Visit report: rehabilitation clinic, loan pool for powered-wheelchair users

The clinic lends aids to people who steer a powered chair but can't lift their arms. They want a telescoping assistive arm with a gripping hand that stays on the chair all day, picks things up and brings them to the lap, table or face. They'll take ten a year. Their technician has hand tools only.

What it must do
- Carry 0.5 kg, held 900 mm ahead of the bracket's centre.
- Pick up from the floor, and serve a shelf 1.2 m high.
- Cover 130° to each side of straight ahead.
- Grip cans and cups up to 75 mm across.
- Go from fully in to fully out within 8 s.
- Work, and stay put without power, on a 10° slope.
- With the arm in, level and the hand straight, give way to a push of at most 100 N at the gripping faces, powered or not.
- Stop at once on the user's stop button.
- Come off the chair without tools.
- Survive a spilt drink and a short shower.

Limits
- Mass 6.9 kg, including what stays on the chair.
- Stowed, measured from the centre of the bolt pattern: 500 mm ahead, 120 mm behind, 300 mm outward. Top below 950 mm. At least 75 mm clear of the floor.

The chair gives us
- A flat bracket at the left front corner, its top face 572 mm above the floor, with four M6 bolts pointing up, 100 mm apart fore and aft and 33 mm across.
- 24 V, 70 W at most, through a round 8-pole M16 lead that also carries the stop button's loop.

Who makes it
Our own precision machine shop. At this number there will be no hardened steel moulds or press tools, and one fitter builds each arm at the bench.

# The design

**Where the boom goes when it is in**

The awkward pair of numbers is 900 mm of reach against 500 mm ahead when stowed. Wrist and hand take about 250 mm, so between 120 mm behind and 500 mm ahead I have some 370 mm for everything else.

Nested tubes are the obvious answer. With two moving stages they could just make the stroke, but they fill those 370 mm from end to end. Motors and pivot get no length, and the hand's leads must pay out inside two sliding joints. A single rigid beam through a drive head is simpler and stiffer, but its whole stroke sticks out behind, into the user.

Between the bracket and the floor, though, there is half a metre of free height. A boom that can bend could hang there. One hinged chain with butting faces carries weight, but the first push from below folds it. So I use two chains. Flat plates hinge along the top, U-shaped blocks along the bottom, and a drive head presses them together so that hooks on the plates lock into the blocks. Out of the head comes a hollow beam 50 mm wide and 40 mm high, and the leads run inside it.

The stroke is 650 mm. With it the held thing is 77 + 114 + 650 + 31 + 55 + 111 = 1,038 mm ahead of the swivel axis. There are 21 blocks and 23 plates at a pitch of 31.42 mm, which is ten rack teeth of module 1. The plates' hinges lie on the rack's pitch line, so the tooth pitch holds while the chain bends.

Under the plate hangs a carbon-fibre tube of 118 mm with a 1 mm wall, its foot 87 mm above the floor. In PVC, with a 2 mm wall, it would weigh 0.22 kg more. A lining of glass fibre, and epoxy on the cut ends and holes, keep the carbon from corroding the wet aluminium inside it. Both chains drop into it through the swivel.

**Loads, and what turns each axis**

Pitch is the hard one. At full reach, level, the payload gives 4.9 N × 0.961 m = 4.7 N m about the pivot. Wrist and hand, at an estimated 0.6 kg, add 4.9, the boom's end 1.6 and the chains 2.5: about 13.7 N m. Every 100 g saved at the hand is worth about 0.8 N m here, and that steers the hand's layout.

- **Pitch.** A spur train would need a brake to hold the boom. A worm with a lead angle of 4.8° and the 83:1 gearhead behind it are meant to hold the boom without one. The motor gives 15 mN m × 83 × 40 × 0.32 = 15.9 N m, so the margin is thin. The bronze wheel is clamped between friction linings that slip at 18 N m. At that torque the worm's thrust is 18 / 0.025 = 720 N, and a thrust bearing and an aluminium frame take it.
- **Beam.** 13.7 N m over the 32 mm between hinge lines is 430 N in the plates. Two 3 mm pins in double shear see 430 / (4 × 7.1) = 15 MPa. The acetal knuckles on them are weaker: they bear 430 / (2 × 6.7 × 3) = 11 MPa, against a yield stress of about 65.
- **Feed.** I estimate 36 N to run out level with the payload, and 50 N when the dry PTFE film on hooks and saddle has worn. With a worn film the worst slope is about 22° up: 50 × 0.93 + 2.1 × 9.81 × 0.37 = 54 N. The motor is rated for 60 N at the rack, and a clutch inside the pinion slips at about 65 N. A brake holds the boom.
- **Swivel.** On a 10° slope the outstretched arm asks for about 16 × sin 10° = 2.8 N m. It has 6 N m, slips at 8.5 and has a brake. A crossed-roller ring, 100 × 116 × 8 mm, takes the tilt and leaves a 92 mm bore for the chains.
- **Roll and wrist pitch.** The payload asks for 4.9 × 0.166 = 0.8 N m, plus the hand's own weight. They have 1.5 and 2 N m, and slip at 1.9 and 2.7.

For the hand I could have put a gripper on a yaw joint. Instead both fingers swing about one axis, each with its own small motor and worm. Turned together they yaw, and turned against each other they grip. That is still two motors, but one joint less at the far end. Each finger gives 1.5 N m, or 14 N at the cushion, so 0.5 kg needs a friction coefficient of only 0.18.

**Closing and opening the chains**

Two acetal cheeks, 7 mm thick, carry everything in the head. Three rollers above and two below take the boom's moment. A PA6 saddle with a 24° ramp swings each block shut before it comes under load. When the boom comes in, two strippers press the blocks off their hooks again. Behind the pinion, a guide and then two thin ribs keep the plates away from the blocks until both hang in the column.

**Leads past the turning joints**

The hand's cable runs through the blocks' channel and hangs in the column as a rolling loop. Three leads lie in a gutter in the foot, with slack for 150° of swivel each way. The pitch and feed cables wind a turn and a half round the pitch clutch and open like a clock spring. Seven thin leads pass the hollow roll shaft and are gripped only at the ends of a 155 mm length. That makes 150 / 155, about 1° of twist per mm.

**Making ten a year**

Dock, mounting plate, side plates and motor carriers are milled from 6061. The chain links are milled acetal, apart from a stainless last one: 210 blocks and 230 plates a year suit fixtures, not a mould. The end block, wrist hub, hand shells and fingers are full of odd cavities, so they are sintered PA12, and bearing seats and pin holes are machined afterwards. The worms and the swivel and roll pinions run in their own bearings, and their motors keep their catalogue shafts. Bearings, gearmotors, latches, sensors and screws are bought. The column's tube is wound to order, and we cut and drill it. The foam cushions come from a simple shut mould.

**Building and servicing it**

The fitter sets both friction clutches on the bench. He builds the head on the right cheek with the chains laid in, closes it with the left cheek, and fits it between the side plates. The chain tails are lowered through the swivel. Roll unit, wrist and hand go in from the front as one plugged-up unit. The column and the foot with the main board come last. For the fuse, three screws free the foot, and the leads' slack lets it out.

On the chair stays a dock with a slot. Two tongues on the mounting plate slide into it, and two toggle latches hold it. Plug and socket sit under the dock, so no wire crosses the sliding face.

**Against the brief**

- Payload and reach: met by calculation, 1,038 mm. Droop at full reach, which I estimate at 15 mm, is to be tested.
- Floor: met. At 65° down the fingertips touch it with about 480 mm of the stroke out. Shelf: met; at 45° up, with the hand turned level, the cushions stand at about 1.35 m.
- Arc: met, 150° each way.
- 75 mm can: met. It needs 36° of the 45° opening.
- In to out: 650 / 100 = 6.5 s, met at rated speed.
- Slope: met by calculation for the swivel, which needs 2.8 of its 6 N m, and for the feed with its brake. Not shown for the pitch: its worm locks only with friction above 1.25 / 15 = 0.083, and greased bronze on a shaking chair may have less. Whether the gearhead's drag makes up for that is to be tested; if it doesn't, the pitch motor needs a brake. Roll and wrist have no brake, and that their gearheads hold without power is to be tested.
- Giving way: met by calculation to the side, where the swivel slips at 8.5 / 0.428 = 20 N, and up or down, where the wrist slips first, at 2.7 / 0.166 = 16 N, give or take the hand's own weight. Missed for a push straight back, as long as the chains' drag isn't known. At its inner stop the boom would have no travel left, and the pitch slips only at 18 / 0.088 = 205 N. So the controller parks the boom 40 mm short of that stop, within the 500 − 442 = 58 mm to spare ahead, and the feed clutch can slip at 65 N; the chains' drag may add 35 N at most. My 50 N for a worn film would be too much, but that is for running out with the payload; the drag on the way in has to be measured, with a worn film.
- Stop: the button drops two relays in series, which cut motor power and let the brakes close. To be tested.
- Off without tools: met, with two latches and one plug.
- Spills and rain: a sealed swivel bearing, a drip shield and four drains. To be tested.
- Stowed: 442 + 40 = 482 mm ahead where the boom parks, 99 behind, 271 outward and 853 high, all met.
- Floor clearance: the column has 87 mm, but the supply cable's loop under it hangs to about 40 mm. Missed there, and a flatter route can't cure it: 87 − 75 leaves 12 mm for a 13 mm cable. It must enter through the column's side, where room beside the main board, and slack to let the foot out, have to be worked out.
- Power: motors 54 W, brakes 7 W and logic 5 W make 66 W by rating, but a motor's rating is its shaft power, and it draws more. The current limits of the three large motors alone add up to 72 W, so the controller adds up what all the motors draw, and slows the large ones before the sum passes 57 W: 57 + 7 + 5 = 69 W. The losses of the 12 V and 5 V converters are still missing there, and the 57 W must come down by them. To be tested.
- Mass: my estimate is 7.65 kg against 6.9. Missed by 0.75 kg. The base, with dock, plate and column, is 2.8 kg of that, and I'd start there. The dock has windows, and its top and the mounting plate are already hollowed to a 2.5 mm skin. A stiffness sum must show what more they can lose, but the three weigh only about 1.1 kg together, so other pieces must get lighter too. Would the clinic accept what then remains above 6.9 kg?

One weak spot lies outside the list. If the PTFE film is lost altogether, I estimate 82 N to run out at full load, and the clutch will slip. The film has to be renewed at every service. How the clinic's technician gets at hooks and saddle with hand tools has to be worked out before release.

The model below doesn't have the supply cable's new entry or any further lightening yet. Next come:

1. The chains' drag on the way in, and everything marked above as to be tested, on a trial arm. Holds up release.
2. The supply cable's new entry, and the technician's way to hooks and saddle. Both hold up release.
3. The further lightening, and the clinic's answer. The trial arm needn't wait for them; the ten do.

design.py (build123d, millimetres) builds the pieces and their assembly, and ends with product, the parts list, where each made piece names the folder of its shop programs. Its other words: bodies: what moves as one, the first standing still; joins: how the copies of a body hold; joints: a tree, each at 0 in the pose drawn; loops: pins that close a linkage; couples: gears, screws, belts and cables; cables: drawn only; order: each copy with the way it comes from, and how far; show: about six seconds of the product at work; stands: false if it is held, hung or bolted down; mounted: what a wall, door or bench holds; part_of: the larger machine; yearly: how many are made in a year; spec: the ratings, loads, sizes and flows of such a product; drives: what moves each axis; tools: tool points with their payload. Part 1 of 5:

FILE: design.py
"""A wheelchair arm whose boom is two hinged chains, stored in the column and closed into a beam in the feed head."""
from collections import namedtuple
from math import acos, atan2, cos, degrees, dist, hypot, pi, radians, sin, sqrt, tan

from build123d import *


# ---- Pose
SWIVEL, DIP, EXTENSION, ROLL, WRIST_DIP, YAW, OPENING = 3, 58, 530, 9, 7, -16, 23
STROKE, YAW_LIMIT, GAPE, FULL_DIP, FULL_LIFT = 650, 90, 45, 65, 45

# ---- Screws: thread pitch, clearance hole, cap head, countersunk head
PITCH = {2: 0.4, 2.5: 0.45, 3: 0.5, 4: 0.7, 5: 0.8, 6: 1, 16: 1.5, 20: 1.5}
CLEAR = {2: 2.4, 2.5: 2.9, 3: 3.4, 4: 4.5, 5: 5.5, 6: 6.6}
CAP_HEAD = {2: 3.8, 2.5: 4.5, 3: 5.5, 4: 7, 5: 8.5}
SUNK_HEAD, INSERT_L = 2.24, {2: 3, 2.5: 4, 3: 4}

# ---- Gearmotors: the lengths of gearhead, motor, brake and encoder
PITCH_STACK, ROLL_STACK, WRIST_STACK = (32, 34, 0, 7), (30, 29, 0, 7), (45, 15, 0, 0)
ANGLE_STACK = (26, 34, 14, 6)  # swivel and feed, behind their bevel heads

# ---- Slip clutches and sensors
Clutch = namedtuple("Clutch", "shaft pitch d flange ring spring nut")  # spring: bore, diameter, thickness, fitted height; nut: across flats, height
PITCH_CLUTCH = Clutch(16, 1, 31.5, 4, 5, (16.3, 31.5, 1.5, 2), (24, 8))  # 2 faces x 0.35 x 2.1 kN x 12.3 mm = 18 N m
FEED_CLUTCH = Clutch(6, 0.75, 18, 1.8, 2.6, (6.2, 12.5, 0.5, 0.72), (10, 3))  # 2 faces x 0.35 x 170 N x 6.5 mm = 0.78 N m, or 65 N at the rack
SECTOR_PIN, SECTOR_PIN_AT = (3, 20), 2.8  # keys the pitch clutch's pressure ring; from the wheel's face
LINING_T, CLUTCH_PLAY, SLIP_RING, SLIP_NIP = 1, 0.03, (12, 13.5, 5), 0.04  # swivel, roll and wrist slip on tolerance rings
SMALL_SEAT = 0.005  # k5, in ball bearings of up to 5 bore
SENSOR, MAGNET, SWIVEL_SENSOR = (4, 10), (3, 1.5), (4, 20)
HALL_LEAD, HALL_LEADS = 0.8, (-0.9, 0, 0.9)  # supply, signal and ground of a Hall switch, side by side

# ---- Mount and column (heights above the floor)
FOOT_Z = 87
PLATE_Z, PLATE_T, PLATE_HALF = FOOT_Z + 510, 15, 86
PLATE_UNDER = PLATE_Z - PLATE_T
PLATE_OUT, PLATE_IN, SPARE_HOLES = 48, -124, [(-50, -75), (-41, -75)]
TONGUE, TONGUE_T, TONGUE_Y, TONGUE_LAND, TONGUE_TIP, TONGUE_NOSE = 30, 8, (38, 62), 8, 4, (6, 1.5)  # two tapered tongues find the dock's slot
DOCK_T, DOCK_BACK, DOCK_FRONT, DOCK_HALF, DOCK_WING, DOCK_PLAY = 10, -184, -42, 91, -82, 0.3
DOCK_UNDER = PLATE_UNDER - DOCK_T
DOCK_THROAT, DOCK_GAP = -126, (-52, 66)  # the motor cover slides in between the fork's arms
STEP_H, STEP_HALF, STEP_BACK = 6, 82, PLATE_IN - TONGUE - DOCK_PLAY
TOP_SCREWS, TOP_COUNTERBORE = [(-161, -56), (-161, 22)], (9, 7)
TOP_SKIN, TOP_POCKETS = 2.5, [(-86, -62), (-50, 16), (28, 86)]  # dock top and mounting plate are hollow underneath
DOCK_SCREWS = [(-143, side * 77) for side in (-1, 1)]
CHAIR_BOLTS = [(x, y) for x in (-175, -142) for y in (-50, 50)]  # four M6 from the chair's bracket into the dock
BAR_L, BAR_H, BAR_T, BAR_CORNER, BAR_CHAMFER, BAR_SCREW_PITCH, BAR_SCREW_H = 108, 20, 8, 8, 1, 42, 9
LATCH_X, LATCH_HALF, LATCH_L, LATCH_OUT, LATCH_T, LEVER_T = -62, 9, 49, 13, 1.5, 1.2
BAIL_D, BAIL_HALF, BAIL_BEND, BAIL_ENDS = 2.2, 11.2, 2, [(6, -21), (5, -44)]  # out from the plate's edge, and below its top: the bail's foot lies past centre
LATCH_SCREW, KEEPER_SCREW, KEEPER_SCREW_Z, KEEPER_TOP, KEEPER_LIP = 15, 3.5, -6.5, -1, (5.5, 8, 2.5)  # the lip: how far out, how wide, how high
SOCKET_AT = (-64, -66)
INLET_AT, BOX_W, BOX_H, BOX_WALL, BOX_FLOOR, BOX_SCREW_Y, WIRE_ROOM = (-100, -66), 26, 10, 2.5, 5, 9.5, 7  # the chair's lead is plugged in beside the arm's
BOX_UNDER = DOCK_UNDER - BOX_H
RAIL_D, RAIL_WALL, RAIL_HALF, RAIL_OUT, RAIL_BEND, PLUG_D, PLUG_IN = 18, 1.5, 77, 103, 27, 8, 16
RAIL_Z = PLATE_Z - PLATE_T / 2
COLUMN_D, COLUMN_WALL, FLANGE_D, FOOT_RIM, FOOT_FLOOR = 118, 1, 130, 6, 3.5
BREAK = 0.4  # on turned edges that a hand reaches
COLUMN_TOP, COLUMN_FOOT = PLATE_UNDER - 8, FOOT_Z + FOOT_RIM
COLUMN_SCREW_Z, COLUMN_SCREW_ANGLES = PLATE_Z - 55, range(35, 360, 45)
SPIGOT_L, SPIGOT_PLAY, SPIGOT_WALL, SPIGOT_BAND = 37, 0.4, 1.5, (107, 10)  # the tube's bore is as wound; the band takes the screws
CAP_SCREW_IN, CAP_SCREW_ANGLES = 6, (20, 140, 260)
COLUMN_LEAD_HOLE, LEAD_HOLE_D = (160, PLATE_Z - 34), 10  # angle and height of the swivel motor's cable, inside the motor cover
GLAND_THREAD, GLAND_H = 20, 20  # M20 x 1.5, turned inward
BOARD_D, BOARD_BORE, BOARD_T, BOARD_LIFT, BOARD_SCREW_R, BOARD_ANGLES = 104, 28, 1.6, 5, 46, (45, 135, 225, 315)
BOARD_PLUGS = {"inlet": (0, 21.5), "swivel": (-41.5, -10), "pitch": (14, -41), "feed": (-11.5, -41), "boom": (42, -12)}
SHIELD_D, SHIELD_T, SHIELD_RIM, SHIELD_PEAK, SHIELD_LEG, SHIELD_NOTCH = 110, 1.2, 19, 22.5, 20, 5.4  # above the board
FENCE_R, FENCE_TOP, NOTCH_R, STANDOFF = 41, 33, 45.5, (5.5, 16, 10)  # the leads' slack lies outside the fence, clear of the chains' ends
LEAD_LANES, SWIVEL_LEAD_R, SWIVEL_LEAD_ANGLE = {"boom": 45, "pitch": 49.1, "feed": 52.2}, 55.8, 20
DRAIN_D, DRAIN_R, DRAIN_ANGLES = 4, 51, range(0, 360, 90)

# ---- Swivel
TABLE_Z, TABLE_D, TABLE_T, TABLE_CHAMFER, TABLE_SCREW_R = PLATE_Z + 30, 134, 11, 5.5, 58
TABLE_ANGLES = [22.5 + 45 * k for k in range(8)]
RING_H, RING_FLANGE, RING_SCREW_R = 18, 6, 62
RING_ANGLES = [50 + 60 * k for k in range(6)]
SWIVEL_BEARING, HUB_BORE, LOCK_SCREW_R, LOCK_ANGLES = (100, 116, 8), 92, 48, range(0, 360, 60)  # crossed roller ring
HUB_TEETH, SWIVEL_TEETH, SWIVEL_FACE, SWIVEL_ANGLE = 126, 28, 8, 200  # module 1
SWIVEL_CENTRES, SWIVEL_LIP, SWIVEL_COLLAR, SWIVEL_PILOT, SWIVEL_SCREW_R = (HUB_TEETH + SWIVEL_TEETH) / 2, 1, 3, (10, 1.8), 7.5
MOTOR_ANGLE, MOTOR_PLATE_T, MOTOR_PLATE_HOLES, MOTOR_SCREW_SUNK = 115, 4, [(-15.5, 0), (2, 15.5)], 2.6  # the motor lies flat under the mounting plate
MOTOR_PLATE = [(-19.5, -3, 3), (-8, -11, 5), (11, -11, 5), (11, 8, 5), (5, 19.5, 3), (-2, 19.5, 3), (-19.5, 3, 3)]
TUB_H, TUB_WALL, TUB_EDGE, TUB_POST, TUB_SCREWS, TUB_SCREW_SUNK = 28.5, 1.6, 4, 9, [(-57, -44), (-87.5, 51)], 3.5  # the motor cover
TUB_OUTLINE = [(-35, -35), (-49.5, -49.5, 5), (-86, -49.5, 10), (-122.5, 29, 30), (-122.5, 64.5, 10), (-92, 64.5, 10), (-41, 29)]
SWIVEL_SENSOR_R, SENSOR_LEAD_AT, LEAD_BUSH = 63, (-94, -8), (3.4, 5, 3)  # the hub's pin passes it when the arm points ahead
STOP_PIN, STOP_PIN_R, STOP_ANGLES, HUB_PIN, HUB_PIN_Z = (4, 10), 60.5, (23, -23), (4, 16), 8.5  # they meet 3 degrees beyond the range
PRESSER_D, NIP = 115.6, 0.2  # both clamps bear on the bearing's rings alone
COVER_H, COVER_CHAMFER, COVER_HOLE_R, COVER_HOLE_ANGLES = 20, 4, 71, (197, 214, 231)
COVER_OUTLINE = [(-21, -70), (-82, -70, 16), (-106, -36, 16), (-106, -4, 16), (-50, 42), (-21, 0)]
COVER_SCREWS, COVER_END = [(-48, -61), (-74, 11)], 154  # its far end is cut off square at this angle

# ---- Shoulder (x forward of the swivel axis, z above the turntable)
SIDE_IN, SIDE_T, SIDE_H, SIDE_CHAMFER = 33, 6, 222, 1
SIDE_OUT, SIDE_MID = SIDE_IN + SIDE_T, SIDE_IN + SIDE_T / 2
PIVOT = (77, 104)
SIDE_OUTLINE = [(42, 0), (45, 48, 100), (94, 99, 14), (94, 115, 12), (80, 123, 12), (97, SIDE_H, 5), (-46, SIDE_H, 10), (-47, 203, 9),
                (-10, 186, 13), (-46, 135, 80), (-44, 0)]
SIDE_WINDOW = [(24, 215, 3), (-30, 215, 6), (-7, 188, 8)]
TIE_AT, TIE_D, CRANK_AT, SPACER_AT, SPACER_D = (-36, 212), 18, (68, 79), (48, 50), 8
CRANK_T, CRANK_END, CRANK_GAP, CRANK_ANGLE = 6, 11, (5, 20), 230  # the upper spacer is cranked round the worm wheel; the gap's depth past the screws, and its half width
CLAMP_W, CLAMP_T, CLAMP_GAP, CLAMP_SHOE, CLAMP_SCREW_Y = 25, 3, (12.6, 2.6), (13.5, 35), 9.5  # the gap squeezes the head's two cables; the shoe's radius and angle
CLAMP_LIP, CLAMP_PLAY = 1.3, 0.2  # the clamp's feet straddle the cranked spacer
GUIDE_X, GUIDE_T, GUIDE_H, GUIDE_SCREWS = 29, 6, 63, (6, 32, 58)
CHUTE_FOOT, CHUTE_TOP, CHUTE_ANGLE, CHUTE_T, CHUTE_HALF = 35, 69, 22, 4, 26  # catches the last block, which hangs askew
RIB_R, RIB_TIP, RIB_BACK, RIB_KNEE, RIB_Y, RIB_T = (93.2, 98.2), (117, 131), -25.5, 55, 6.75, 3  # the ribs take the plates over from the head's guide
RIB_RODS, RIB_ROD_D, RIB_ROD_IN, RIB_ROD_PLAY = [(-11.5, 8), (-11.5, 45)], 5, 3.5, 0.2  # the cheeks meet the upper rod 2 degrees beyond full lift
FOOT_SCREWS, FOOT_PINS = (-20, 0, 20), (-35, 35)
CHAIN_WAY, STRIPS, STRIP_T, STRIP_L, STRIP_EAR = (-40, 41, 54), (-12, 28), 3, 480, (69, 5)  # divider and liner
TIE_HOLES, CABLE_Y, CABLE_SLOT_Z = (-30, -95, -210, -330, -450), 16, -70
PIVOT_BEARING, CAP_D, CAP_T, EAR_SCREW = (12, 21, 5), 27, 5, (78.5, 88)
PIVOT_KEY, KEY_PRESS, PIVOT_WASHER = (9.2, 1.6), 0.03, (20, 4)  # across the square's flats, and its corners' radius
ANGLE_SENSOR, SENSOR_SCREW_R, SENSOR_ANGLES, SENSOR_LUG_T = (14, 30, 7), 19, (140, 164), 2.5

# ---- Chains (x along the boom, z above the pivot)
BOOM_HALF, BOOM_LOW, BOOM_TOP = 25, 62, 102
RACK_TEETH, RACK_ANGLE, RACK_HALF, RACK_WAY = 10, 20, 5.5, 11  # module 1
LINK, BLOCKS, PLATES, TAIL_L = RACK_TEETH * pi, 21, 23, 12
KNUCKLE, KNUCKLE_GAP, KNUCKLE_Y, BLOCK_WALL, PIN = 4, 0.4, 18, 2.2, (3, 14)
FORK_Y, SIDE_GAP = (14.5, 21.5), 0.15  # a plate's knuckles lie in forks, so that the pins are in double shear
CAMBER = 0.06  # plates are drilled short and blocks long, which takes up the pins' play and the boom's sag
LOW_LINE, TOP_LINE = BOOM_LOW + KNUCKLE, BOOM_TOP - KNUCKLE
BLOCK_TOP = TOP_LINE - KNUCKLE - LOW_LINE - 0.05
HOOK_DEPTH, HOOK_W, BARB, LIP_T, RAMP_FOOT, RAMP_TOP = 4.6, 5, 3.5, 2.3, 2, 7.3  # the ramp is as steep as lets a block swing shut
BARB_FALL, HOOK_PLAY = 0.1, 0.05
HOOK = [(RAMP_TOP + 2, 1), (RAMP_TOP + 2, 0), (RAMP_TOP, 0, 1.1), (RAMP_FOOT, -HOOK_DEPTH, 1), (-BARB, -HOOK_DEPTH, 0.5), (-BARB, -LIP_T - BARB * BARB_FALL, 0.4), (0, -LIP_T, 1.05), (0, 0, 1.05), (-2, 0), (-2, 1)]  # ties a plate to two blocks

# ---- Feed head
CHEEK_IN, CHEEK_T, HEAD_R, HUB_R = 25.5, 7, 121, 16
CHEEK_OUT = CHEEK_IN + CHEEK_T
CHIN_LINE, LIP, BROW = [(17, 3), (116, 52)], (116, 77), (67, HEAD_R, 42)
CHEEK_BACK, CHEEK_HEEL = 165, 56
STOP_BOSS, STOP_BOSS_R, STOP_BOSS_ANGLE = (10, 3), 75, 157  # on each cheek; it runs in a groove in the side plate's inner face
STOP_GROOVE, PITCH_OVERRUN = (10.6, 3), 3  # the groove's width and depth; its end stops the head so many degrees beyond full dip
ROLLER_D, ROLLER_PLAY, ROLLER_BEARING, FEED_BEARING, SMALL_D, AXLE_D = 12, 0.05, (5, 9, 3), (5, 8, 2.5), 8, 4
FEED_FACE, FEED_WEB, FEED_RECESS, END_BEARING = 10, (-3.5, -1), 18.6, (4, 8, 3)  # the clutch lies inside the pinion, and passes between the chain ribs
FEED_SENSOR_X, FEED_MAGNET_X = 64, -60  # the magnet in the end block passes the sensor 10 out
LET_IN, LEAD_IN = 2.5, 0.4  # axles, saddle and plate guide are let into the cheeks
ROLLERS = [(x, BOOM_TOP + ROLLER_D / 2 + ROLLER_PLAY) for x in (28, 44, 60)] + [(x, BOOM_LOW - ROLLER_D / 2 - ROLLER_PLAY) for x in (92, 108)]
FEED_TEETH, FEED_X, TRAIN_TEETH, TRAIN_FACE, TRAIN_POCKET = 24, -24, 30, 3, 3.5  # module 1
FEED_AT = (FEED_X, TOP_LINE - FEED_TEETH / 2)
RUBBER_AT = (FEED_X, BOOM_TOP + ROLLER_D / 2)
SMALL_ROLLERS = [(x, BOOM_TOP + SMALL_D / 2 + ROLLER_PLAY) for x in (-6, 13)]
WEB_R, WEB_T, WEB_SPAN, REAR_TIE_ANGLE = 88, 6.4, (126, 139), 119.5  # the plate guide keeps the plates off the blocks
RUNNER_R, RUNNER_ANGLES, RUNNER_Y = (96.5, 92.3), (110, 150, 183), (11.3, 17.7)
STRIPPER_TIP, STRIPPER_HEEL, STRIPPER_SLOPE, STRIPPER_PLAY = (2, 72), -22, 25, 0.4  # opens each block as the boom comes in, and is backed by the rear tie
SIDE_ROLLERS, SIDE_ROLLER, SIDE_PIN = [(44, 80), (98, 78)], (6, 10), (2, 18)
SIDE_ROLLER_Y = BOOM_HALF + SIDE_ROLLER[0] / 2 + ROLLER_PLAY
HOOD_R, HOOD_T, HOOD_IN = 118, 1.5, 2
WINDOW_SPAN, HOOD_SPAN, WINDOW_SCREW_ANGLE, WINDOW_SCREWS = (91, 110), (110.1, 147), 93, (-21, -7, 7, 21)
NOSE_PINS, SKID_PLAY = [(10, 115), (74, 108)], 0.15  # nose and saddle are the skids for a boom that is pushed upward
NOSE_SEAM, SEAM_DEPTH = (5, 44), 0.3
SADDLE_R, SADDLE_T, SADDLE_END, SADDLE_SCREW_R, SADDLE_ANGLES, BEND_X = 49.5, 3.5, 247, 41, (151, 171), 8
SKID_SLOPE, SKID_CREST, SKID_X, SADDLE_FORK = 24, 90, (15, 85), (5, -3)  # the crest shuts each block before it comes under the boom's load
WORM_MODULE, WORM_D, SECTOR_TEETH, SECTOR_FACE, SECTOR_OD = 1.25, 15, 40, 10, 53.5
GASH_CENTRES, GASH_TILT, SECTOR_BACKLASH = 35.5, 6, 0.08  # gaps cut so bear on the worm across the whole face
WORM_CENTRES, WORM_ENDS, THRUST_BEARING, BUSH, NECK_BUSH = (WORM_D + WORM_MODULE * SECTOR_TEETH) / 2, (-9, 8.5), (6, 12, 4.5), (6, 8, 4), (10, 12, 7)
WORM_WINDOW, FRAME_Z, FRAME_HALF, FRAME_BORE, DRIVE_KEY, KEY_R = (WORM_ENDS[0] - THRUST_BEARING[2], 11), (-7.6, 8.2), 12.7, 18.6, 3.5, 3.1
WORM_CAP_T, CAP_SPIGOT, CAP_SCREW_AT, PITCH_SCREW_ANGLES = 4, 1.5, (10.3, 5.2), (0, 60, 120, 180)
DRIVE_TILT, DRIVE_Y, DRIVE_FACE, DRIVE_END, BEVEL_AT, MOTOR_D = 10, 12, 20, 38, 2, 22  # both motors lie in the chin
DRIVE_FOOT, DRIVE_Z, MOTOR_SCREW_R, MOTOR_PILOT = 23.5, (-19, 14.2), 9.5, (12, 1.8)
CABLE_BUSH, CABLE_BUSH_Z = (5.5, 8, 15), -13.2  # it grips the cables, and stands proud where they bend
PITCH_COIL = [(18, 145), (18, 200), (18.5, 255), (19.5, 310)], [(19.5, 0), (18.5, 60), (18, 120), (18, 180)]  # radius and angle of the cables' coil, in the head and in the shoulder
PITCH_LANES = (1.6, 4.8, 3)  # each cable's distance from the middle: in the first turn, in the second, and in the clamp
DRIVE_SCREWS, DRIVE_SET, CHIN_SCREW, CHIN_PEG = [(33.5, 11), (33.5, -15)], 27.5, (66, 35), (82, 41)

# ---- End block (x forward of its front face) and wrist
HOME_X, BLOCK_L = 114, 75
END_TRIM = 0.15  # sintered pieces stay clear of the rollers
ROLL_Z, ROLL_BEARING, TAIL_BEARING, ROLL_BORE = 88, (15, 21, 4), (12, 18, 4), 9
ROLL_TEETH, ROLL_PINION_TEETH, ROLL_MODULE, ROLL_MOTOR_X, ROLL_MOTOR_D, TIP_BUSH = 40, 18, 0.5, -19, 19, (4, 6, 4)
GEAR_ROOM, CARRIER_POST, CARRIER_RAIL, CARRIER_END = (-12, -5), 11.3, (10.5, 4.5), -77
ROLL_MOTOR_Z = ROLL_Z - ROLL_MODULE * (ROLL_TEETH + ROLL_PINION_TEETH) / 2
BAY_HALF, BAY_LOW, BAY_TOP, BAY_END, BAY_PLAY = 17.5, 65, 100.3, -85.5, 0.2
CARRIER_SCREWS, FLANK_SCREW = [(x, y) for x in (-15.5, -64) for y in (-14, 14)], (-8, 92.5)
ROLL_PLATE_Y, ROLL_PLATE_SCREW_Z, ROLL_PLATE_PIN_Z = 14.3, (70, 87), 78.5
WRIST_BOARD, WRIST_BOARD_AT, WRIST_BOARD_SCREWS, BOARD_TIE_HOLES = (62, 30), (-53, 0, 84), [(17, -12.4), (-21, 12.4)], [(-28.5, -4.5), (-28.5, 4.5)]
WRIST_PLUGS = {"boom": (-14, 0), "roll": (-12.5, 11.5), "wrist": (-1.5, 11.5), "right": (9.5, 11.5), "left": (8, -11.5), "roll home": (18, 11.5), "wrist home": (25.5, 11.5)}
BRIDGE_LEFT, BRIDGE_Z, BRIDGE_WALL, BRIDGE_NOTCH, LOOSE_EYE = 14.6, (81, 93.8), 1, (6, 85), 5.4  # the notch's width and floor
GRIP_BORE, GRIP_L, SHAFT_GRIP_D, BRIDGE_GRIP_D, GRIP_EYE = 4.5, 5, 9.3, 7, 6.8  # two rubber bushes are pressed in, and close on the leads that pass through the roll
BIGHT_FENCE = (-104, -113)  # the fence's back edge slopes, so that the second plate folds fully
BIGHT_X, GRIP_Z, RISER_Y, ARCH_Z = -102, 73.5, -16.2, (91, 97.5)  # those leads turn down short of the strippers, and come up again beside the board
RISERS = {"wrist": -64.5, "right": -60.8, "wrist home": -58, "left": -55.2}
SENSOR_AT, WRIST_SENSOR_AT = (ROLL_PLATE_Y, 96.5), (22, 135)  # the roll's in the roll plate; the wrist's in the hub, by radius and angle
ROLL_PIN, ROLL_STOP_L, ROLL_STOP, LUG_X, LUG_R = (2.5, 8), 12, 153, (0.6, 4), (8.5, 19.5)  # a lug on the hub meets the longer dowel 3 degrees beyond the range
DRUM_X, DRUM_D, DRUM_HALF, DRUM_EDGE, HUB_HALF, DRUM_CAP_D = 31, 53, 37, 5, 10, 33
DRUM_BEARING, DRUM_MOTOR_Y, SLEEVE, FLANGE, FLANGE_Y = (30, 37, 4), -25, (27, 2.5), (28, 22, 4.3), -35
SMALL_SHAFT_L, FINGER_SHAFT = 10, (3, 7)
COIL_ROOM, COIL_R = (39, 27.5), 15  # the fingers' cables lie round the wrist motor like a clock spring
LINK_HALF, LINK_T, FINGER_X, LINK_SLOT = 30, 22, 55, (30, 7, 4)
SHELL_SCREWS = [(-20, -30.5), (-20, 30.5), (36.5, 8), (76, -10), (76, 10)]
SHELL_PINS, SHELL_PIN = [(21.5, -30.5), (76, 0)], (3, 10)
HAND_MODULE, HAND_WORM_D, HAND_TEETH, HAND_FACE, HAND_Z, HAND_BACKLASH = 0.8, 10, 35, 4, 3.5, 0.1
HAND_CENTRES = (HAND_WORM_D + HAND_MODULE * HAND_TEETH) / 2
HAND_MOTOR, HAND_MOTOR_X, HAND_WORM_ENDS, TIP_BEARING, FINGER_BEARING = (12, 10, 28), 47.5, (-4.5, 8), (3, 10, 4), (17, 23, 4)
WORM_NUT, WORM_ROOM, NUT_ROOM, POCKET_RELIEF = (2.5, 5, 2), 12.4, 6.6, 2.2
DISC_D, DISC_Z, FINGER_TOP, FINGER_PIN_R = 44, LINK_T / 2 + 0.5, 21, 6
SPOON = [(65, 5, 20, 17), (77, 8, 27, 21), (93, 11, 32, 23), (111, 12, 33, 23.5), (129, 10, 30, 22.5), (146, 5, 21, 19.5), (158, 1.5, 12, 15.5), (165, 0.3, 6, 12.5)]  # x, inside, outside, half height
BOWL_R, BOWL_FLOOR = 48, 21.5  # the spoon's hollow side
PAD_X, PAD_L, PAD_W, PAD_CORNER, PAD_FACE, PAD_EDGE, PAD_DRAFT = 111, 66, 41, 14, 2, 4, 2
PAD_BED = 1
DIMPLES, DIMPLE = [(85, 30, 18), (112, 33, -4), (139, 25.5, -28)], (22, 16, 4)  # x, y, slope of the spoon's back

UP, DOWN, LEFT, RIGHT, AHEAD, BACK = (0, 0, 1), (0, 0, -1), (0, 1, 0), (0, -1, 0), (1, 0, 0), (-1, 0, 0)
SIDES = (1, -1)
CUT = Mode.SUBTRACT
Hole, HOLE_TABLE, SEAT_TABLE = namedtuple("Hole", "at way d depth tap through ream sink counterbore flat"), [], []


# ---------------------------------------------------------------- sketches and features
def polar(r, angle, centre=(0, 0)):
    return centre[0] + r * cos(radians(angle)), centre[1] + r * sin(radians(angle))


def turn(point, angle):
    return polar(hypot(*point), degrees(atan2(point[1], point[0])) + angle)


def bearing_to(a, b):
    return degrees(atan2(b[1] - a[1], b[0] - a[0]))


def outline(points):
    """A face through corners (x, y) or (x, y, radius)."""
    corners = []
    for before, here, after in zip(points[-1:] + points[:-1], points, points[1:] + points[:1]):
        p = Vector(*here[:2])
        if len(here) == 2:
            corners.append([p])
            continue
        a, b = ((Vector(*q[:2]) - p).normalized() for q in (before, after))
        half = acos(a.dot(b)) / 2
        corners.append([p + a * here[2] / tan(half), p + (a + b).normalized() * here[2] * (1 / sin(half) - 1), p + b * here[2] / tan(half)])
    edges = []
    for corner, following in zip(corners, corners[1:] + corners[:1]):
        if len(corner) == 3:
            edges.append(Edge.make_three_point_arc(*corner))
        if (corner[-1] - following[0]).length > 1e-5:
            edges.append(Edge.make_line(corner[-1], following[0]))
    face = Face(Wire(edges))
    return face if face.normal_at().Z > 0 else -face


def symmetric(half):
    """Corners on one side of the x axis, and their mirror images."""
    return half + [(x, -y, *radius) for x, y, *radius in half[::-1]]


def rectangle(x0, x1, y0, y1, r=None):
    return outline([(x, y, r) if r else (x, y) for x, y in ((x0, y0), (x1, y0), (x1, y1), (x0, y1))])


def circle(d, at=(0, 0)):
    return Face(Wire.make_circle(d / 2, Plane((*at, 0))))


def arc_band(inner, outer, start, end):
    """Part of a ring between two angles."""
    inside, outside = ([polar(r, a) for a in (start, (start + end) / 2, end)] for r in (inner, outer))
    return Face(Wire([Edge.make_three_point_arc(*outside), Edge.make_line(outside[2], inside[2]),
                      Edge.make_three_point_arc(*inside[::-1]), Edge.make_line(inside[0], outside[0])]))


def arc_slot(r, width, start, end):
    return arc_band(r - width / 2, r + width / 2, start, end) + circle(width, polar(r, start)) + circle(width, polar(r, end))


def with_flat(d, play):
    """The bore for a motor's shaft, whose flat is 0.5 deep."""
    return circle(d + play) & rectangle(-d, d / 2 - 0.5 + play / 2, -d, d)


def upright(face, z0, z1, mode=Mode.ADD):
    """Extrudes a plan view from z0 to z1."""
    extrude(Pos(0, 0, z0) * face, z1 - z0, dir=UP, mode=mode)


def across(face, y0, y1, mode=Mode.ADD):
    """Extrudes a side view (x, z) from y0 to y1."""
    extrude(Plane.XZ.offset(-min(y0, y1)) * face, abs(y1 - y0), dir=LEFT, mode=mode)


def endwise(face, x0, x1, mode=Mode.ADD):
    """Extrudes an end view (y, z) from x0 to x1."""
    extrude(Plane.YZ.offset(min(x0, x1)) * face, abs(x1 - x0), dir=AHEAD, mode=mode)


def block(x0, x1, y0, y1, z0, z1, mode=Mode.ADD, r=None):
    upright(rectangle(x0, x1, *sorted((y0, y1)), r), *sorted((z0, z1)), mode)


def rod(d, start, way, length, mode=Mode.ADD):
    extrude(Plane(start, z_dir=way) * circle(d), length, dir=way, mode=mode)


def turned(profile, mode=Mode.ADD):
    """Revolves a half section (diameter, z) about z."""
    revolve(Plane.XZ * outline([(d / 2, *rest) for d, *rest in profile]), Axis.Z, mode=mode)


def holes(places, way, d, depth, tap=False, through=True, ream=False, sink=0, counterbore=None, flat=False):
    """Drilled holes. A blind thread has three pitches of core hole under it; sink is a 90 degree countersink's diameter; a flat hole's floor is a seat."""
    HOLE_TABLE.extend(Hole(Vector(place), Vector(way), d, depth, tap, through, ream, sink, counterbore, flat) for place in places)
    steps = [(d, 0), (d, depth)]
    if tap and not through:
        steps += [(d - PITCH[d], depth), (d - PITCH[d], depth + 3 * PITCH[d])]
    if sink:
        steps[:1] = [(sink, 0), (d, (sink - d) / 2)]
    if counterbore:
        steps[:1] = [(counterbore[0], 0), counterbore, (d, counterbore[1])]
    section = Plane.XZ * outline([(0, 0), *[(dia / 2, z) for dia, z in steps], (0, steps[-1][1])])
    for place in places:
        revolve(Plane(place, z_dir=way) * section, Axis(place, way), mode=CUT)


def seat(d, at, way, depth):
    """A milled, flat-bottomed bore with a lead-in."""
    SEAT_TABLE.append((Vector(at), Vector(way), d, depth))
    section = Plane.XZ * outline([(0, 0), (d / 2 + LEAD_IN, 0), (d / 2, LEAD_IN), (d / 2, depth), (0, depth)])
    revolve(Plane(at, z_dir=way) * section, Axis(at, way), mode=CUT)


def countersunk(places, way, size, depth):
    holes(places, way, CLEAR[size], depth, sink=SUNK_HEAD * size)


def insert_holes(places, way, size, depth):
    """For heat-set inserts, with room for the screw behind them."""
    holes(places, way, size + 0.3, depth, counterbore=(size + 1, INSERT_L[size]))


def tooth_gap(module, teeth, angle, backlash, beyond=1.1):
    """The gap between two involute teeth, about the x axis."""
    r, over, root = module * teeth / 2, module * (teeth / 2 + beyond), module * (teeth / 2 - 1.25)
    base = r * cos(radians(angle))
    involute = lambda radius: tan(acos(base / radius)) - acos(base / radius)
    half = lambda radius: degrees((pi * module / 2 + backlash) / (2 * r) - involute(r) + involute(max(radius, base)))
    rise, fall = ([polar(radius, side * half(radius)) for radius in (max(root, base), r, over)] for side in (-1, 1))
    floor = [fall[0], polar(root, half(root)), polar(root, -half(root)), rise[0]]
    return Face(Wire([Edge.make_three_point_arc(*rise), Edge.make_three_point_arc(rise[2], (over, 0), fall[2]), Edge.make_three_point_arc(*fall[::-1]),
                      *[Edge.make_line(a, b) for a, b in zip(floor, floor[1:]) if dist(a, b) > 1e-6]]))


def hobbed(module, teeth, z0, z1, angle=20, backlash=0.08, helix=0):
    """Cuts the tooth gaps into a turned blank; a tooth points along x."""
    z0, z1 = z0 - 0.2, z1 + 0.2
    twist = degrees((z1 - z0) * tan(radians(helix)) / (module * teeth / 2))
    face, run = tooth_gap(module, teeth, angle, backlash), (0, 0, z1 - z0)
    gap = Solid.extrude_linear_with_rotation(face, (0, 0, 0), run, twist) if helix else Solid.extrude(face, run)
    add([Pos(0, 0, z0) * Rot(0, 0, 360 * (k + 0.5) / teeth - twist / 2) * gap for k in range(teeth)], mode=CUT)


def worm_groove(module, d, turns):
    """Cuts a right-hand worm thread; a groove lies on the x axis."""
    lead, slope = pi * module, tan(radians(20))
    root, over = d / 2 - 1.2 * module, d / 2 + 1.2 * module
    width = lambda radius: lead / 4 + 0.02 + (radius - d / 2) * slope
    section = Plane.XZ * outline([(root, -width(root)), (over, -width(over)), (over, width(over)), (root, width(root))])
    groove = Solid.sweep(section, Wire([Edge.make_helix(lead, lead, d / 2)]), is_frenet=True)
    for k in turns:
        add(Pos(0, 0, k * lead) * groove, mode=CUT)


def on_side(points, y):
    return [(x, y, z) for x, z in points]


def at_height(points, z):
    return [(x, y, z) for x, y in points]


def ring_of(r, angles, z):
    return [(*polar(r, a), z) for a in angles]


# ---------------------------------------------------------------- mount and column
SWIVEL_AT = polar(SWIVEL_CENTRES, SWIVEL_ANGLE)
SWIVEL_MOTOR_HOLES = [polar(SWIVEL_SCREW_R, a) for a in range(0, 360, 120)]
MOTOR_PLATE_SCREWS = [polar(hypot(*at), MOTOR_ANGLE + bearing_to((0, 0), at), SWIVEL_AT) for at in MOTOR_PLATE_HOLES]
LATCH_SCREWS = [(LATCH_X + side * LATCH_SCREW, DOCK_UNDER + DOCK_T / 2) for side in SIDES]
KEEPER_SCREWS = [(LATCH_X + side * KEEPER_SCREW, PLATE_Z + KEEPER_SCREW_Z) for side in SIDES]
BAR_HOLES = [(k * BAR_SCREW_PITCH, 0) for k in (-1, 0, 1)]
BAR_AT = (DOCK_BACK + BAR_L / 2, PLATE_UNDER + BAR_SCREW_H)
BAR_SCREWS = [(BAR_AT[0] + x, BAR_AT[1]) for x, _ in BAR_HOLES]
PLUG_SCREW_X = PLATE_OUT - PLUG_IN / 2
BOX_SCREWS = [((SOCKET_AT[0] + INLET_AT[0]) / 2, SOCKET_AT[1] + side * BOX_SCREW_Y) for side in SIDES]


def box_plan(width):
    return rectangle(INLET_AT[0] - width / 2, SOCKET_AT[0] + width / 2, SOCKET_AT[1] - width / 2, SOCKET_AT[1] + width / 2, width / 2)


def wire_room():
    """The hollow behind both connectors, with a waist for the screws."""
    half, waist, reach = BOX_W / 2 - BOX_WALL, BOX_SCREW_Y - 3.5, (SOCKET_AT[0] - INLET_AT[0]) / 2
    side = [(reach + half, half, half), (6.5, half, 3.1), (3, waist, 3), (-3, waist, 3), (-6.5, half, 3.1), (-reach - half, half, half)]
    return Pos(BOX_SCREWS[0][0], SOCKET_AT[1]) * outline(symmetric(side))


DOCK_WINDOWS = [rectangle(-178, -132, -43, 15, 6.5), rectangle(-178, -132, 29, 43, 6.5)]
DOCK_POCKETS = [rectangle(-179, -151, -81, -63, 6.5), rectangle(-179, -151, 57, 81, 6.5)]


def make_dock():
    """The fork on the chair that the arm is slid onto."""
    right, left = DOCK_GAP
    plan = [(DOCK_BACK, -PLATE_HALF, 3), (DOCK_FRONT, -PLATE_HALF, 1), (DOCK_FRONT, right, 8), (DOCK_THROAT, right, 10),
            (DOCK_THROAT, left, 10), (DOCK_FRONT, left, 8), (DOCK_FRONT, PLATE_HALF, 1), (DOCK_BACK, PLATE_HALF, 3)]
    with BuildPart() as dock:
        upright(outline(plan), DOCK_UNDER, PLATE_UNDER)
        for window in DOCK_WINDOWS:
            upright(window, DOCK_UNDER, PLATE_UNDER, CUT)
        for pocket in DOCK_POCKETS:
            upright(pocket, DOCK_UNDER, DOCK_UNDER + WIRE_ROOM, CUT)
        holes(at_height(DOCK_SCREWS, PLATE_UNDER), DOWN, CLEAR[5], DOCK_T)
        holes(at_height(TOP_SCREWS, PLATE_UNDER), DOWN, 5, DOCK_T, tap=True)
        holes(at_height(CHAIR_BOLTS, PLATE_UNDER), DOWN, 6, DOCK_T, tap=True)
        upright(wire_room(), DOCK_UNDER, DOCK_UNDER + WIRE_ROOM, CUT)
        holes(at_height(BOX_SCREWS, DOCK_UNDER), UP, 3, 7, tap=True, through=False)
        for side in SIDES:
            holes(on_side(LATCH_SCREWS, side * PLATE_HALF), (0, -side, 0), 3, 5.5, tap=True, through=False)
    return dock.part


def make_junction_box():
    """Carries both connectors under the dock, whose sliding face stays shut"""
    with BuildPart() as case:
        upright(box_plan(BOX_W), BOX_UNDER, DOCK_UNDER)
        upright(wire_room(), BOX_UNDER + BOX_FLOOR, DOCK_UNDER, CUT)
        holes(at_height([SOCKET_AT, INLET_AT], BOX_UNDER), UP, 16, BOX_FLOOR, tap=True)
        holes(at_height(BOX_SCREWS, BOX_UNDER), UP, CLEAR[3], BOX_H)
    return case.part


def make_dock_top():
    """Its raised step holds the mounting plate's tongues down, and its wings guide the plate's edges."""
    front, wing, slot_half, slot_top = PLATE_IN - DOCK_PLAY, PLATE_HALF + DOCK_PLAY, TONGUE_Y[1] + 7, PLATE_UNDER + TONGUE_T + 0.15
    half = [(DOCK_BACK, DOCK_HALF, 1), (DOCK_WING, DOCK_HALF, 1), (DOCK_WING, wing, 3), (front, wing, 5.5)]
    with BuildPart() as top:
        upright(outline(symmetric(half)), PLATE_UNDER, PLATE_Z)
        block(STEP_BACK, front, -STEP_HALF, STEP_HALF, PLATE_Z, PLATE_Z + STEP_H)
        block(STEP_BACK, PLATE_IN + 12, -slot_half, slot_half, PLATE_UNDER, slot_top, CUT, r=5.5)
        block(STEP_BACK + TOP_SKIN, front - 3, 5 - TONGUE_Y[0], TONGUE_Y[0] - 5, slot_top, PLATE_Z + STEP_H - TOP_SKIN, CUT, r=5.5)
        for y0, y1 in TOP_POCKETS:
            block(DOCK_BACK + TOP_SKIN, STEP_BACK - TOP_SKIN, y0, y1, PLATE_UNDER, PLATE_Z - TOP_SKIN, CUT, r=5.5)
        holes(at_height(TOP_SCREWS, PLATE_Z), DOWN, CLEAR[5], PLATE_T, counterbore=TOP_COUNTERBORE)
        holes(at_height(DOCK_SCREWS, PLATE_UNDER), UP, 5, 9, tap=True, through=False)
        for side in SIDES:
            rear, middle, fore = on_side(BAR_SCREWS, side * DOCK_HALF)
            holes([rear, fore], (0, -side, 0), 3, DOCK_HALF - TOP_POCKETS[-1][1], tap=True)
            holes([middle], (0, -side, 0), 3, 5.5, tap=True, through=False)
    return top.part


def make_side_bar():
    """Stands above the plate's edge, and stiffens the dock top's wing; z points away from the dock."""
    end, low, high = BAR_L / 2, -BAR_SCREW_H, BAR_H - BAR_SCREW_H
    with BuildPart() as bar:
        upright(outline([(-end, low, 2), (end, low, 2), (end, high, BAR_CORNER), (-end, high, BAR_CORNER)]), 0, BAR_T)
        chamfer(bar.edges().group_by(Axis.Z)[-1], BAR_CHAMFER)
        countersunk(at_height(BAR_HOLES, BAR_T), DOWN, 3, BAR_T)
    return bar.part


# Each tongue's slopes, from the thick end to the tip
TONGUE_TOP = [(PLATE_IN - TONGUE_LAND, PLATE_UNDER + TONGUE_T), (PLATE_IN - TONGUE, PLATE_UNDER + TONGUE_TIP)]
TONGUE_SOLE = [(PLATE_IN - TONGUE + TONGUE_NOSE[0], PLATE_UNDER), (PLATE_IN - TONGUE, PLATE_UNDER + TONGUE_NOSE[1])]


PLATE_POCKETS = [(-1, [(-36, 81), (26, 81), (26, 67), (-36, 67)]), (1, [(-8, 81), (26, 81), (26, 67), (-8, 67)])]

def make_mounting_plate():
    seat_z = PLATE_Z - SWIVEL_BEARING[2]
    near, far = TONGUE_Y
    tongue = [(PLATE_IN + 1, far + 5), (PLATE_IN, far + 5), (PLATE_IN, far, 4.2), (PLATE_IN - TONGUE, far, 5.5), (PLATE_IN - TONGUE, near, 5.5), (PLATE_IN, near, 4.2), (PLATE_IN, near - 5), (PLATE_IN + 1, near - 5)]
    with BuildPart() as plate:
        with BuildSketch() as plan:
            add(outline([(PLATE_IN, -PLATE_HALF, 6), (PLATE_OUT, -PLATE_HALF), (PLATE_OUT, PLATE_HALF), (PLATE_IN, PLATE_HALF, 6)]))
            Circle(TABLE_D / 2)
            fillet([v for v in plan.vertices() if v.X > 0 and abs(v.Y) < TABLE_D / 2], 9)
        upright(plan.sketch, PLATE_UNDER, PLATE_Z)
        for side in SIDES:
            upright(outline([(x, side * y, *r) for x, y, *r in tongue]), PLATE_UNDER, PLATE_UNDER + TONGUE_T)
        for thick, tip in (TONGUE_TOP, TONGUE_SOLE):
            across(outline([thick, tip, (tip[0], thick[1])]), -far, far, CUT)
        upright(circle(SWIVEL_BEARING[1]), seat_z, PLATE_Z, CUT)
        upright(circle(SWIVEL_BEARING[1] - 5), PLATE_UNDER, seat_z, CUT)
        seat(PIVOT_BEARING[1] + 0.02, (*SWIVEL_AT, PLATE_UNDER), UP, PLATE_T - SWIVEL_LIP)
        for pocket in ([(-118, -81, 6), (-91, -81, 6), (-91, 81, 6), (-118, 81, 6)], [(-84, 18, 6), (-68, 18, 5.5), (-52, 52, 30), (-14, 77, 5.5), (-84, 77, 6)],
                       [(-87, -77, 6), (-57, -77, 6), (-57, -48, 6), (-87, -48, 6)], *[[(x, side * y, 5.5) for x, y in corners] for side, corners in PLATE_POCKETS]):  # lightening pockets
            upright(outline(pocket), PLATE_UNDER, PLATE_Z - TOP_SKIN, CUT)
        for side in SIDES:
            holes(on_side(KEEPER_SCREWS, side * PLATE_HALF), (0, -side, 0), 3, 5.5, tap=True, through=False)
        holes([(*SWIVEL_AT, PLATE_Z)], DOWN, PIVOT_BEARING[1] - 2, SWIVEL_LIP)
        holes(at_height(MOTOR_PLATE_SCREWS + TUB_SCREWS, PLATE_UNDER), UP, 3, 8, tap=True, through=False)
        holes([(*SENSOR_LEAD_AT, PLATE_Z)], DOWN, LEAD_BUSH[1] - 0.1, 3.5)
        holes(ring_of(RING_SCREW_R, RING_ANGLES, PLATE_Z), DOWN, CLEAR[3], PLATE_T)
        holes(at_height(COVER_SCREWS, PLATE_Z), DOWN, CLEAR[3], PLATE_T)
        holes(at_height(COVER_SCREWS, PLATE_UNDER), UP, 6, 5, through=False, flat=True)
        holes(at_height(SPARE_HOLES, PLATE_Z), DOWN, 3, 6, tap=True, through=False)
        holes([(PLUG_SCREW_X, side * RAIL_HALF, PLATE_UNDER) for side in SIDES], UP, 4, PLATE_T / 2 - 1, tap=True)
        holes([(PLATE_OUT, side * RAIL_HALF, RAIL_Z) for side in SIDES], BACK, PLUG_D, PLUG_IN + 2, ream=True, through=False)
    return plate.part


def make_rail():
    with BuildPart() as rail:
        with BuildLine() as path:
            FilletPolyline((PLATE_OUT, -RAIL_HALF), (RAIL_OUT, -RAIL_HALF), (RAIL_OUT, RAIL_HALF), (PLATE_OUT, RAIL_HALF), radius=RAIL_BEND)
        with BuildSketch(Plane((PLATE_OUT, -RAIL_HALF, 0), z_dir=AHEAD)):
            Circle(RAIL_D / 2)
            Circle(RAIL_D / 2 - RAIL_WALL, mode=CUT)
        sweep(path=path.line)
    return rail.part


def stepped(bore, *steps, lead=0.3):
    """The half section of a shaft or bush: steps are (diameter, from z, to z); both ends are chamfered."""
    points = [p for d, z0, z1 in steps for p in ((d, z0), (d, z1))]
    (d0, z0), (d1, z1) = points[0], points[-1]
    return [(bore, z0), (d0 - 2 * lead, z0), (d0, z0 + lead), *points[1:-1], (d1, z1 - lead), (d1 - 2 * lead, z1), (bore, z1)]


RAIL_PLUG = stepped(0, (RAIL_D - 2 * RAIL_WALL - 0.1, -20, 0), (PLUG_D - 0.03, 0, PLUG_IN), lead=0.5)


def make_rail_plug():
    with BuildPart() as plug:
        turned(RAIL_PLUG)
    return plug.part


SPIGOT_D, SPIGOT_END_Z = COLUMN_D - 2 * COLUMN_WALL - SPIGOT_PLAY, COLUMN_TOP - PLATE_UNDER - SPIGOT_L
COLUMN_RING = [(SPIGOT_BAND[0], SPIGOT_END_Z), (SPIGOT_D - 1.6, SPIGOT_END_Z), (SPIGOT_D, SPIGOT_END_Z + 0.8), (SPIGOT_D, -8), (118, -8), (118, -4),
               (FLANGE_D - 2 * BREAK, -4), (FLANGE_D, BREAK - 4), (FLANGE_D, -BREAK), (FLANGE_D - 2 * BREAK, 0),
               (SPIGOT_D - 2 * SPIGOT_WALL, 0), (SPIGOT_D - 2 * SPIGOT_WALL, SPIGOT_END_Z + SPIGOT_BAND[1] + 2), (SPIGOT_BAND[0], SPIGOT_END_Z + SPIGOT_BAND[1] - 1)]
FOOT_CAP = [(18.5, 0), (COLUMN_D - 3, 0), (COLUMN_D, 1.5), (COLUMN_D, FOOT_RIM), (SPIGOT_D, FOOT_RIM), (SPIGOT_D, 16.2), (SPIGOT_D - 1.6, 17), (108, 17), (108, FOOT_FLOOR), (18.5, FOOT_FLOOR)]


def radial(r, angle, z):
    """A place on a round wall, and the way in."""
    return [(*polar(r, angle), z)], (*polar(-1, angle), 0)


def make_column_ring():
    """Its long spigot and eight screws take a kick at the column's foot."""
    with BuildPart() as ring:
        turned(COLUMN_RING)
        holes(ring_of(RING_SCREW_R, RING_ANGLES, 0), DOWN, CLEAR[3], 4)
        for angle in COLUMN_SCREW_ANGLES:
            holes(*radial(SPIGOT_D / 2, angle, COLUMN_SCREW_Z - PLATE_UNDER), 4, 5, tap=True)
        holes(*radial(SPIGOT_D / 2, COLUMN_LEAD_HOLE[0], COLUMN_LEAD_HOLE[1] - PLATE_UNDER), LEAD_HOLE_D + 4, 3)  # room for the grommet's inner lip
    return ring.part


def make_column():
    """Wound carbon fibre on a lining of glass fibre, which keeps the carbon off the wet aluminium; cut ends and holes are sealed with epoxy"""
    with BuildPart() as column:
        with BuildSketch(Plane.XY.offset(COLUMN_FOOT)):
            Circle(COLUMN_D / 2)
            Circle(COLUMN_D / 2 - COLUMN_WALL, mode=CUT)
        extrude(amount=COLUMN_TOP - COLUMN_FOOT)
        for angle in COLUMN_SCREW_ANGLES:
            holes(*radial(COLUMN_D / 2, angle, COLUMN_SCREW_Z), 4.3, 3)
        for angle in CAP_SCREW_ANGLES:
            holes(*radial(COLUMN_D / 2, angle, COLUMN_FOOT + CAP_SCREW_IN), CLEAR[3], 3)
        holes(*radial(COLUMN_D / 2, *COLUMN_LEAD_HOLE), LEAD_HOLE_D, 3)
    return column.part


def make_foot_cap():
    with BuildPart() as cap:
        turned(FOOT_CAP)
        holes([(0, 0, FOOT_FLOOR)], DOWN, GLAND_THREAD, FOOT_FLOOR, tap=True)
        holes(ring_of(BOARD_SCREW_R, BOARD_ANGLES, FOOT_FLOOR), DOWN, 3, FOOT_FLOOR, tap=True)
        holes(ring_of(DRAIN_R, DRAIN_ANGLES, FOOT_FLOOR), DOWN, DRAIN_D, FOOT_FLOOR)
        for angle in CAP_SCREW_ANGLES:
            holes(*radial(SPIGOT_D / 2, angle, FOOT_RIM + CAP_SCREW_IN), 3, 5, tap=True)
    return cap.part


def make_main_board():
    """Supply, stop relays, controller and the drivers of the three big motors"""
    with BuildPart() as board:
        upright(circle(BOARD_D), 0, BOARD_T)
        upright(circle(BOARD_BORE), 0, BOARD_T, CUT)
        holes(ring_of(BOARD_SCREW_R, BOARD_ANGLES, 0), UP, 3.2, BOARD_T)
    return board.part


def plug_angle(name):
    return bearing_to((0, 0), BOARD_PLUGS[name])


def make_drip_shield():
    """Sheds what falls down the column to the drains, and is the gutter for the leads' slack. Its notches are open, so it goes on over the plugged leads, which are tied to its fence"""
    eaves, roof = SHIELD_D - 2 * SHIELD_T, SHIELD_PEAK - (SHIELD_PEAK - SHIELD_RIM) * 2 * FENCE_R / SHIELD_D
    notch = lambda angle, r, half: Rot(0, 0, angle) * outline([(r - half, -half, half), (SHIELD_D, -half), (SHIELD_D, half), (r - half, half, half)])
    with BuildPart() as shield:
        upright(circle(2 * (FENCE_R + SHIELD_T)) - circle(2 * FENCE_R), roof - SHIELD_T / 2, FENCE_TOP)
        for angle in DRAIN_ANGLES:
            upright(notch(angle + 15, 0, 3), SHIELD_RIM - SHIELD_T, roof + 3, CUT)
        turned([(0, SHIELD_PEAK), (SHIELD_D, SHIELD_RIM), (SHIELD_D, SHIELD_RIM - 4), (eaves, SHIELD_RIM - 4), (eaves, SHIELD_RIM - SHIELD_T), (0, SHIELD_PEAK - SHIELD_T)])
        for at in ring_of(BOARD_SCREW_R, BOARD_ANGLES, STANDOFF[1]):
            rod(9, at, UP, SHIELD_LEG - STANDOFF[1])
        for angle in map(plug_angle, LEAD_LANES):
            upright(notch(angle, NOTCH_R, SHIELD_NOTCH / 2 + SHIELD_T) & circle(SHIELD_D - SHIELD_T), SHIELD_RIM - SHIELD_T / 2, SHIELD_RIM + 1.5)
            upright(notch(angle, NOTCH_R, SHIELD_NOTCH / 2), 0, SHIELD_PEAK, CUT)
            for side in SIDES:
                holes(*radial(FENCE_R + 2, angle + side * 6, FENCE_TOP - 6), 3, 3)
        upright(notch(SWIVEL_LEAD_ANGLE + 1.5, SWIVEL_LEAD_R, SHIELD_NOTCH / 2 + 1), 0, SHIELD_PEAK, CUT)
        countersunk(ring_of(BOARD_SCREW_R, BOARD_ANGLES, SHIELD_LEG), DOWN, 3, SHIELD_LEG - STANDOFF[1])
    return shield.part


# ---------------------------------------------------------------- swivel (z above the mounting plate)
HUB_TOP, HUB_END, LOCK_UNDER = TABLE_Z - TABLE_T - PLATE_Z, NIP - SWIVEL_BEARING[2], -SWIVEL_BEARING[2] - 3
SWIVEL_RING = [(111, 0), (PRESSER_D, 0), (PRESSER_D, NIP), (TABLE_D - 2 * BREAK, NIP), (TABLE_D, NIP + BREAK), (TABLE_D, RING_H - BREAK), (TABLE_D - 2 * BREAK, RING_H),
               (HUB_TEETH + 3.4, RING_H), (HUB_TEETH + 3.4, RING_FLANGE), (111, RING_FLANGE)]
SWIVEL_HUB = [(HUB_BORE, HUB_END), (99, HUB_END), (100, HUB_END + 0.5), (100, 0), (104, 0),
              (104, HUB_TOP - SWIVEL_FACE), (HUB_TEETH + 2, HUB_TOP - SWIVEL_FACE), (HUB_TEETH + 2, HUB_TOP), (HUB_BORE + 1, HUB_TOP), (HUB_BORE, HUB_TOP - 0.5)]
LOCK_RING = stepped(HUB_BORE, (105, LOCK_UNDER, -SWIVEL_BEARING[2]))
PINION_BEARINGS = [-SWIVEL_LIP - 2 * PIVOT_BEARING[2] - SWIVEL_COLLAR, -SWIVEL_LIP - PIVOT_BEARING[2]]
SWIVEL_MOTOR_Z, MOTOR_PLATE_TOP, SLIP_BORE, SLIP_DEPTH = -PLATE_T - MOTOR_PLATE_T, PINION_BEARINGS[0] - 0.05, SLIP_RING[0] + 0.05, SLIP_RING[2] + 0.1
MOTOR_SHAFT = (6, 12)
SWIVEL_BORE_END = SWIVEL_MOTOR_Z + MOTOR_SHAFT[1] + 0.3
SWIVEL_JOURNALS = [(PIVOT_BEARING[0] + 0.01, PINION_BEARINGS[0], PINION_BEARINGS[1] - SWIVEL_COLLAR), (PIVOT_BEARING[0] + 0.01, PINION_BEARINGS[1], RING_H + 0.2)]
SWIVEL_SHAFT, SWIVEL_HOLLOW = stepped(0, SWIVEL_JOURNALS[0], (14, SWIVEL_JOURNALS[0][2], PINION_BEARINGS[1]), SWIVEL_JOURNALS[1]), (8, 19)
SWIVEL_PINION = [(SLIP_BORE, -SWIVEL_LIP), (14.5, -SWIVEL_LIP), (16, 0), (16, HUB_TOP - SWIVEL_FACE), (SWIVEL_TEETH + 2, HUB_TOP - SWIVEL_FACE), (SWIVEL_TEETH + 2, RING_H),
                 (SLIP_RING[1] + 0.6, RING_H), (SLIP_RING[1], RING_H - 0.3), (SLIP_RING[1], RING_H - SLIP_DEPTH), (SLIP_BORE, RING_H - SLIP_DEPTH)]


def make_swivel_ring():
    """Clamps the bearing's outer ring and shrouds the gear."""
    with BuildPart() as ring:
        turned(SWIVEL_RING)
        upright(Rot(0, 0, SWIVEL_ANGLE) * rectangle(55, 75, -14, 14), RING_FLANGE, RING_H, CUT)  # the pinion's window
        upright(circle(24, SWIVEL_AT), 0, RING_FLANGE, CUT)
        holes(ring_of(RING_SCREW_R, RING_ANGLES, NIP), UP, 3, RING_FLANGE - NIP, tap=True)
        holes(ring_of(STOP_PIN_R, STOP_ANGLES, RING_FLANGE), DOWN, STOP_PIN[0] - 0.02, RING_FLANGE - NIP, ream=True)
        holes(*radial(TABLE_D / 2, 180, HUB_PIN_Z), SWIVEL_SENSOR[0] + 0.1, 3)
    return ring.part


def make_swivel_hub():
    """Hollow, for both chains"""
    with BuildPart() as hub:
        turned(SWIVEL_HUB)
        hobbed(1, HUB_TEETH, HUB_TOP - SWIVEL_FACE, HUB_TOP)
        holes(ring_of(TABLE_SCREW_R, TABLE_ANGLES, HUB_TOP), DOWN, 3, SWIVEL_FACE, tap=True)
        holes(ring_of(LOCK_SCREW_R, LOCK_ANGLES, HUB_END), UP, 2, 6, tap=True, through=False)
        holes(*radial(52, 270, HUB_PIN_Z), HUB_PIN[0] - 0.02, 6.2, ream=True)
    return hub.part


def make_lock_ring():
    """Clamps the bearing's inner ring to the hub"""
    with BuildPart() as ring:
        turned(LOCK_RING)
        holes(ring_of(LOCK_SCREW_R, LOCK_ANGLES, LOCK_UNDER), UP, 2.2, 3)
    return ring.part


def make_swivel_shaft():
    """Carries the pinion in two ball bearings; the motor's shaft only turns it"""
    with BuildPart() as shaft:
        turned(SWIVEL_SHAFT)
        holes([(0, 0, SWIVEL_SHAFT[-1][1])], DOWN, *SWIVEL_HOLLOW, through=False)
        upright(with_flat(MOTOR_SHAFT[0], 0.08), PINION_BEARINGS[0], SWIVEL_BORE_END, CUT)
    return shaft.part


def make_swivel_pinion():
    """Its hub runs on the shaft, and the slip ring under its teeth drives it"""
    with BuildPart() as pinion:
        turned(SWIVEL_PINION)
        hobbed(1, SWIVEL_TEETH, HUB_TOP - SWIVEL_FACE, RING_H)
    return pinion.part


def make_motor_plate():
    """Carries the swivel motor; its spigot centres it in the bearings' bore, and keeps them in"""
    with BuildPart() as plate:
        upright(outline(MOTOR_PLATE), SWIVEL_MOTOR_Z, -PLATE_T)
        upright(circle(PIVOT_BEARING[1] - 0.04), -PLATE_T, MOTOR_PLATE_TOP)
        upright(circle(PIVOT_BEARING[1] - 4), MOTOR_PLATE_TOP - 0.5, MOTOR_PLATE_TOP, CUT)
        holes([(0, 0, MOTOR_PLATE_TOP)], DOWN, MOTOR_SHAFT[0] + 1, MOTOR_PLATE_TOP - SWIVEL_MOTOR_Z)
        holes([(0, 0, SWIVEL_MOTOR_Z)], UP, SWIVEL_PILOT[0] + 0.05, SWIVEL_PILOT[1] + 0.2, through=False, flat=True)
        holes(at_height(SWIVEL_MOTOR_HOLES, MOTOR_PLATE_TOP), DOWN, CLEAR[2], MOTOR_PLATE_TOP - SWIVEL_MOTOR_Z, counterbore=(4.2, MOTOR_SCREW_SUNK))
        holes(at_height(MOTOR_PLATE_HOLES, -PLATE_T), DOWN, CLEAR[3], MOTOR_PLATE_T)
    return plate.part


def make_motor_cover():
    """A tub under the mounting plate that shuts the swivel motor and both its leads in. It comes off past the column's screws, and drains there"""
    floor = -PLATE_T - TUB_H
    with BuildPart() as cover:
        upright(outline(TUB_OUTLINE), floor, -PLATE_T)
        fillet([e for e in cover.edges().group_by(Axis.Z)[0] if e.center().X < -42], TUB_EDGE)
        offset(amount=-TUB_WALL, openings=cover.faces().sort_by(Axis.Z)[-1])
        upright(circle(COLUMN_D + 5.2), floor, -PLATE_T, CUT)
        upright(circle(FLANGE_D + 0.8), -PLATE_T - 7.5, -PLATE_T, CUT)
        for at in at_height(TUB_SCREWS, floor):
            rod(TUB_POST, at, UP, TUB_H)
        holes(at_height(TUB_SCREWS, floor), UP, CLEAR[3], TUB_H, counterbore=(6, TUB_SCREW_SUNK))
    return cover.part
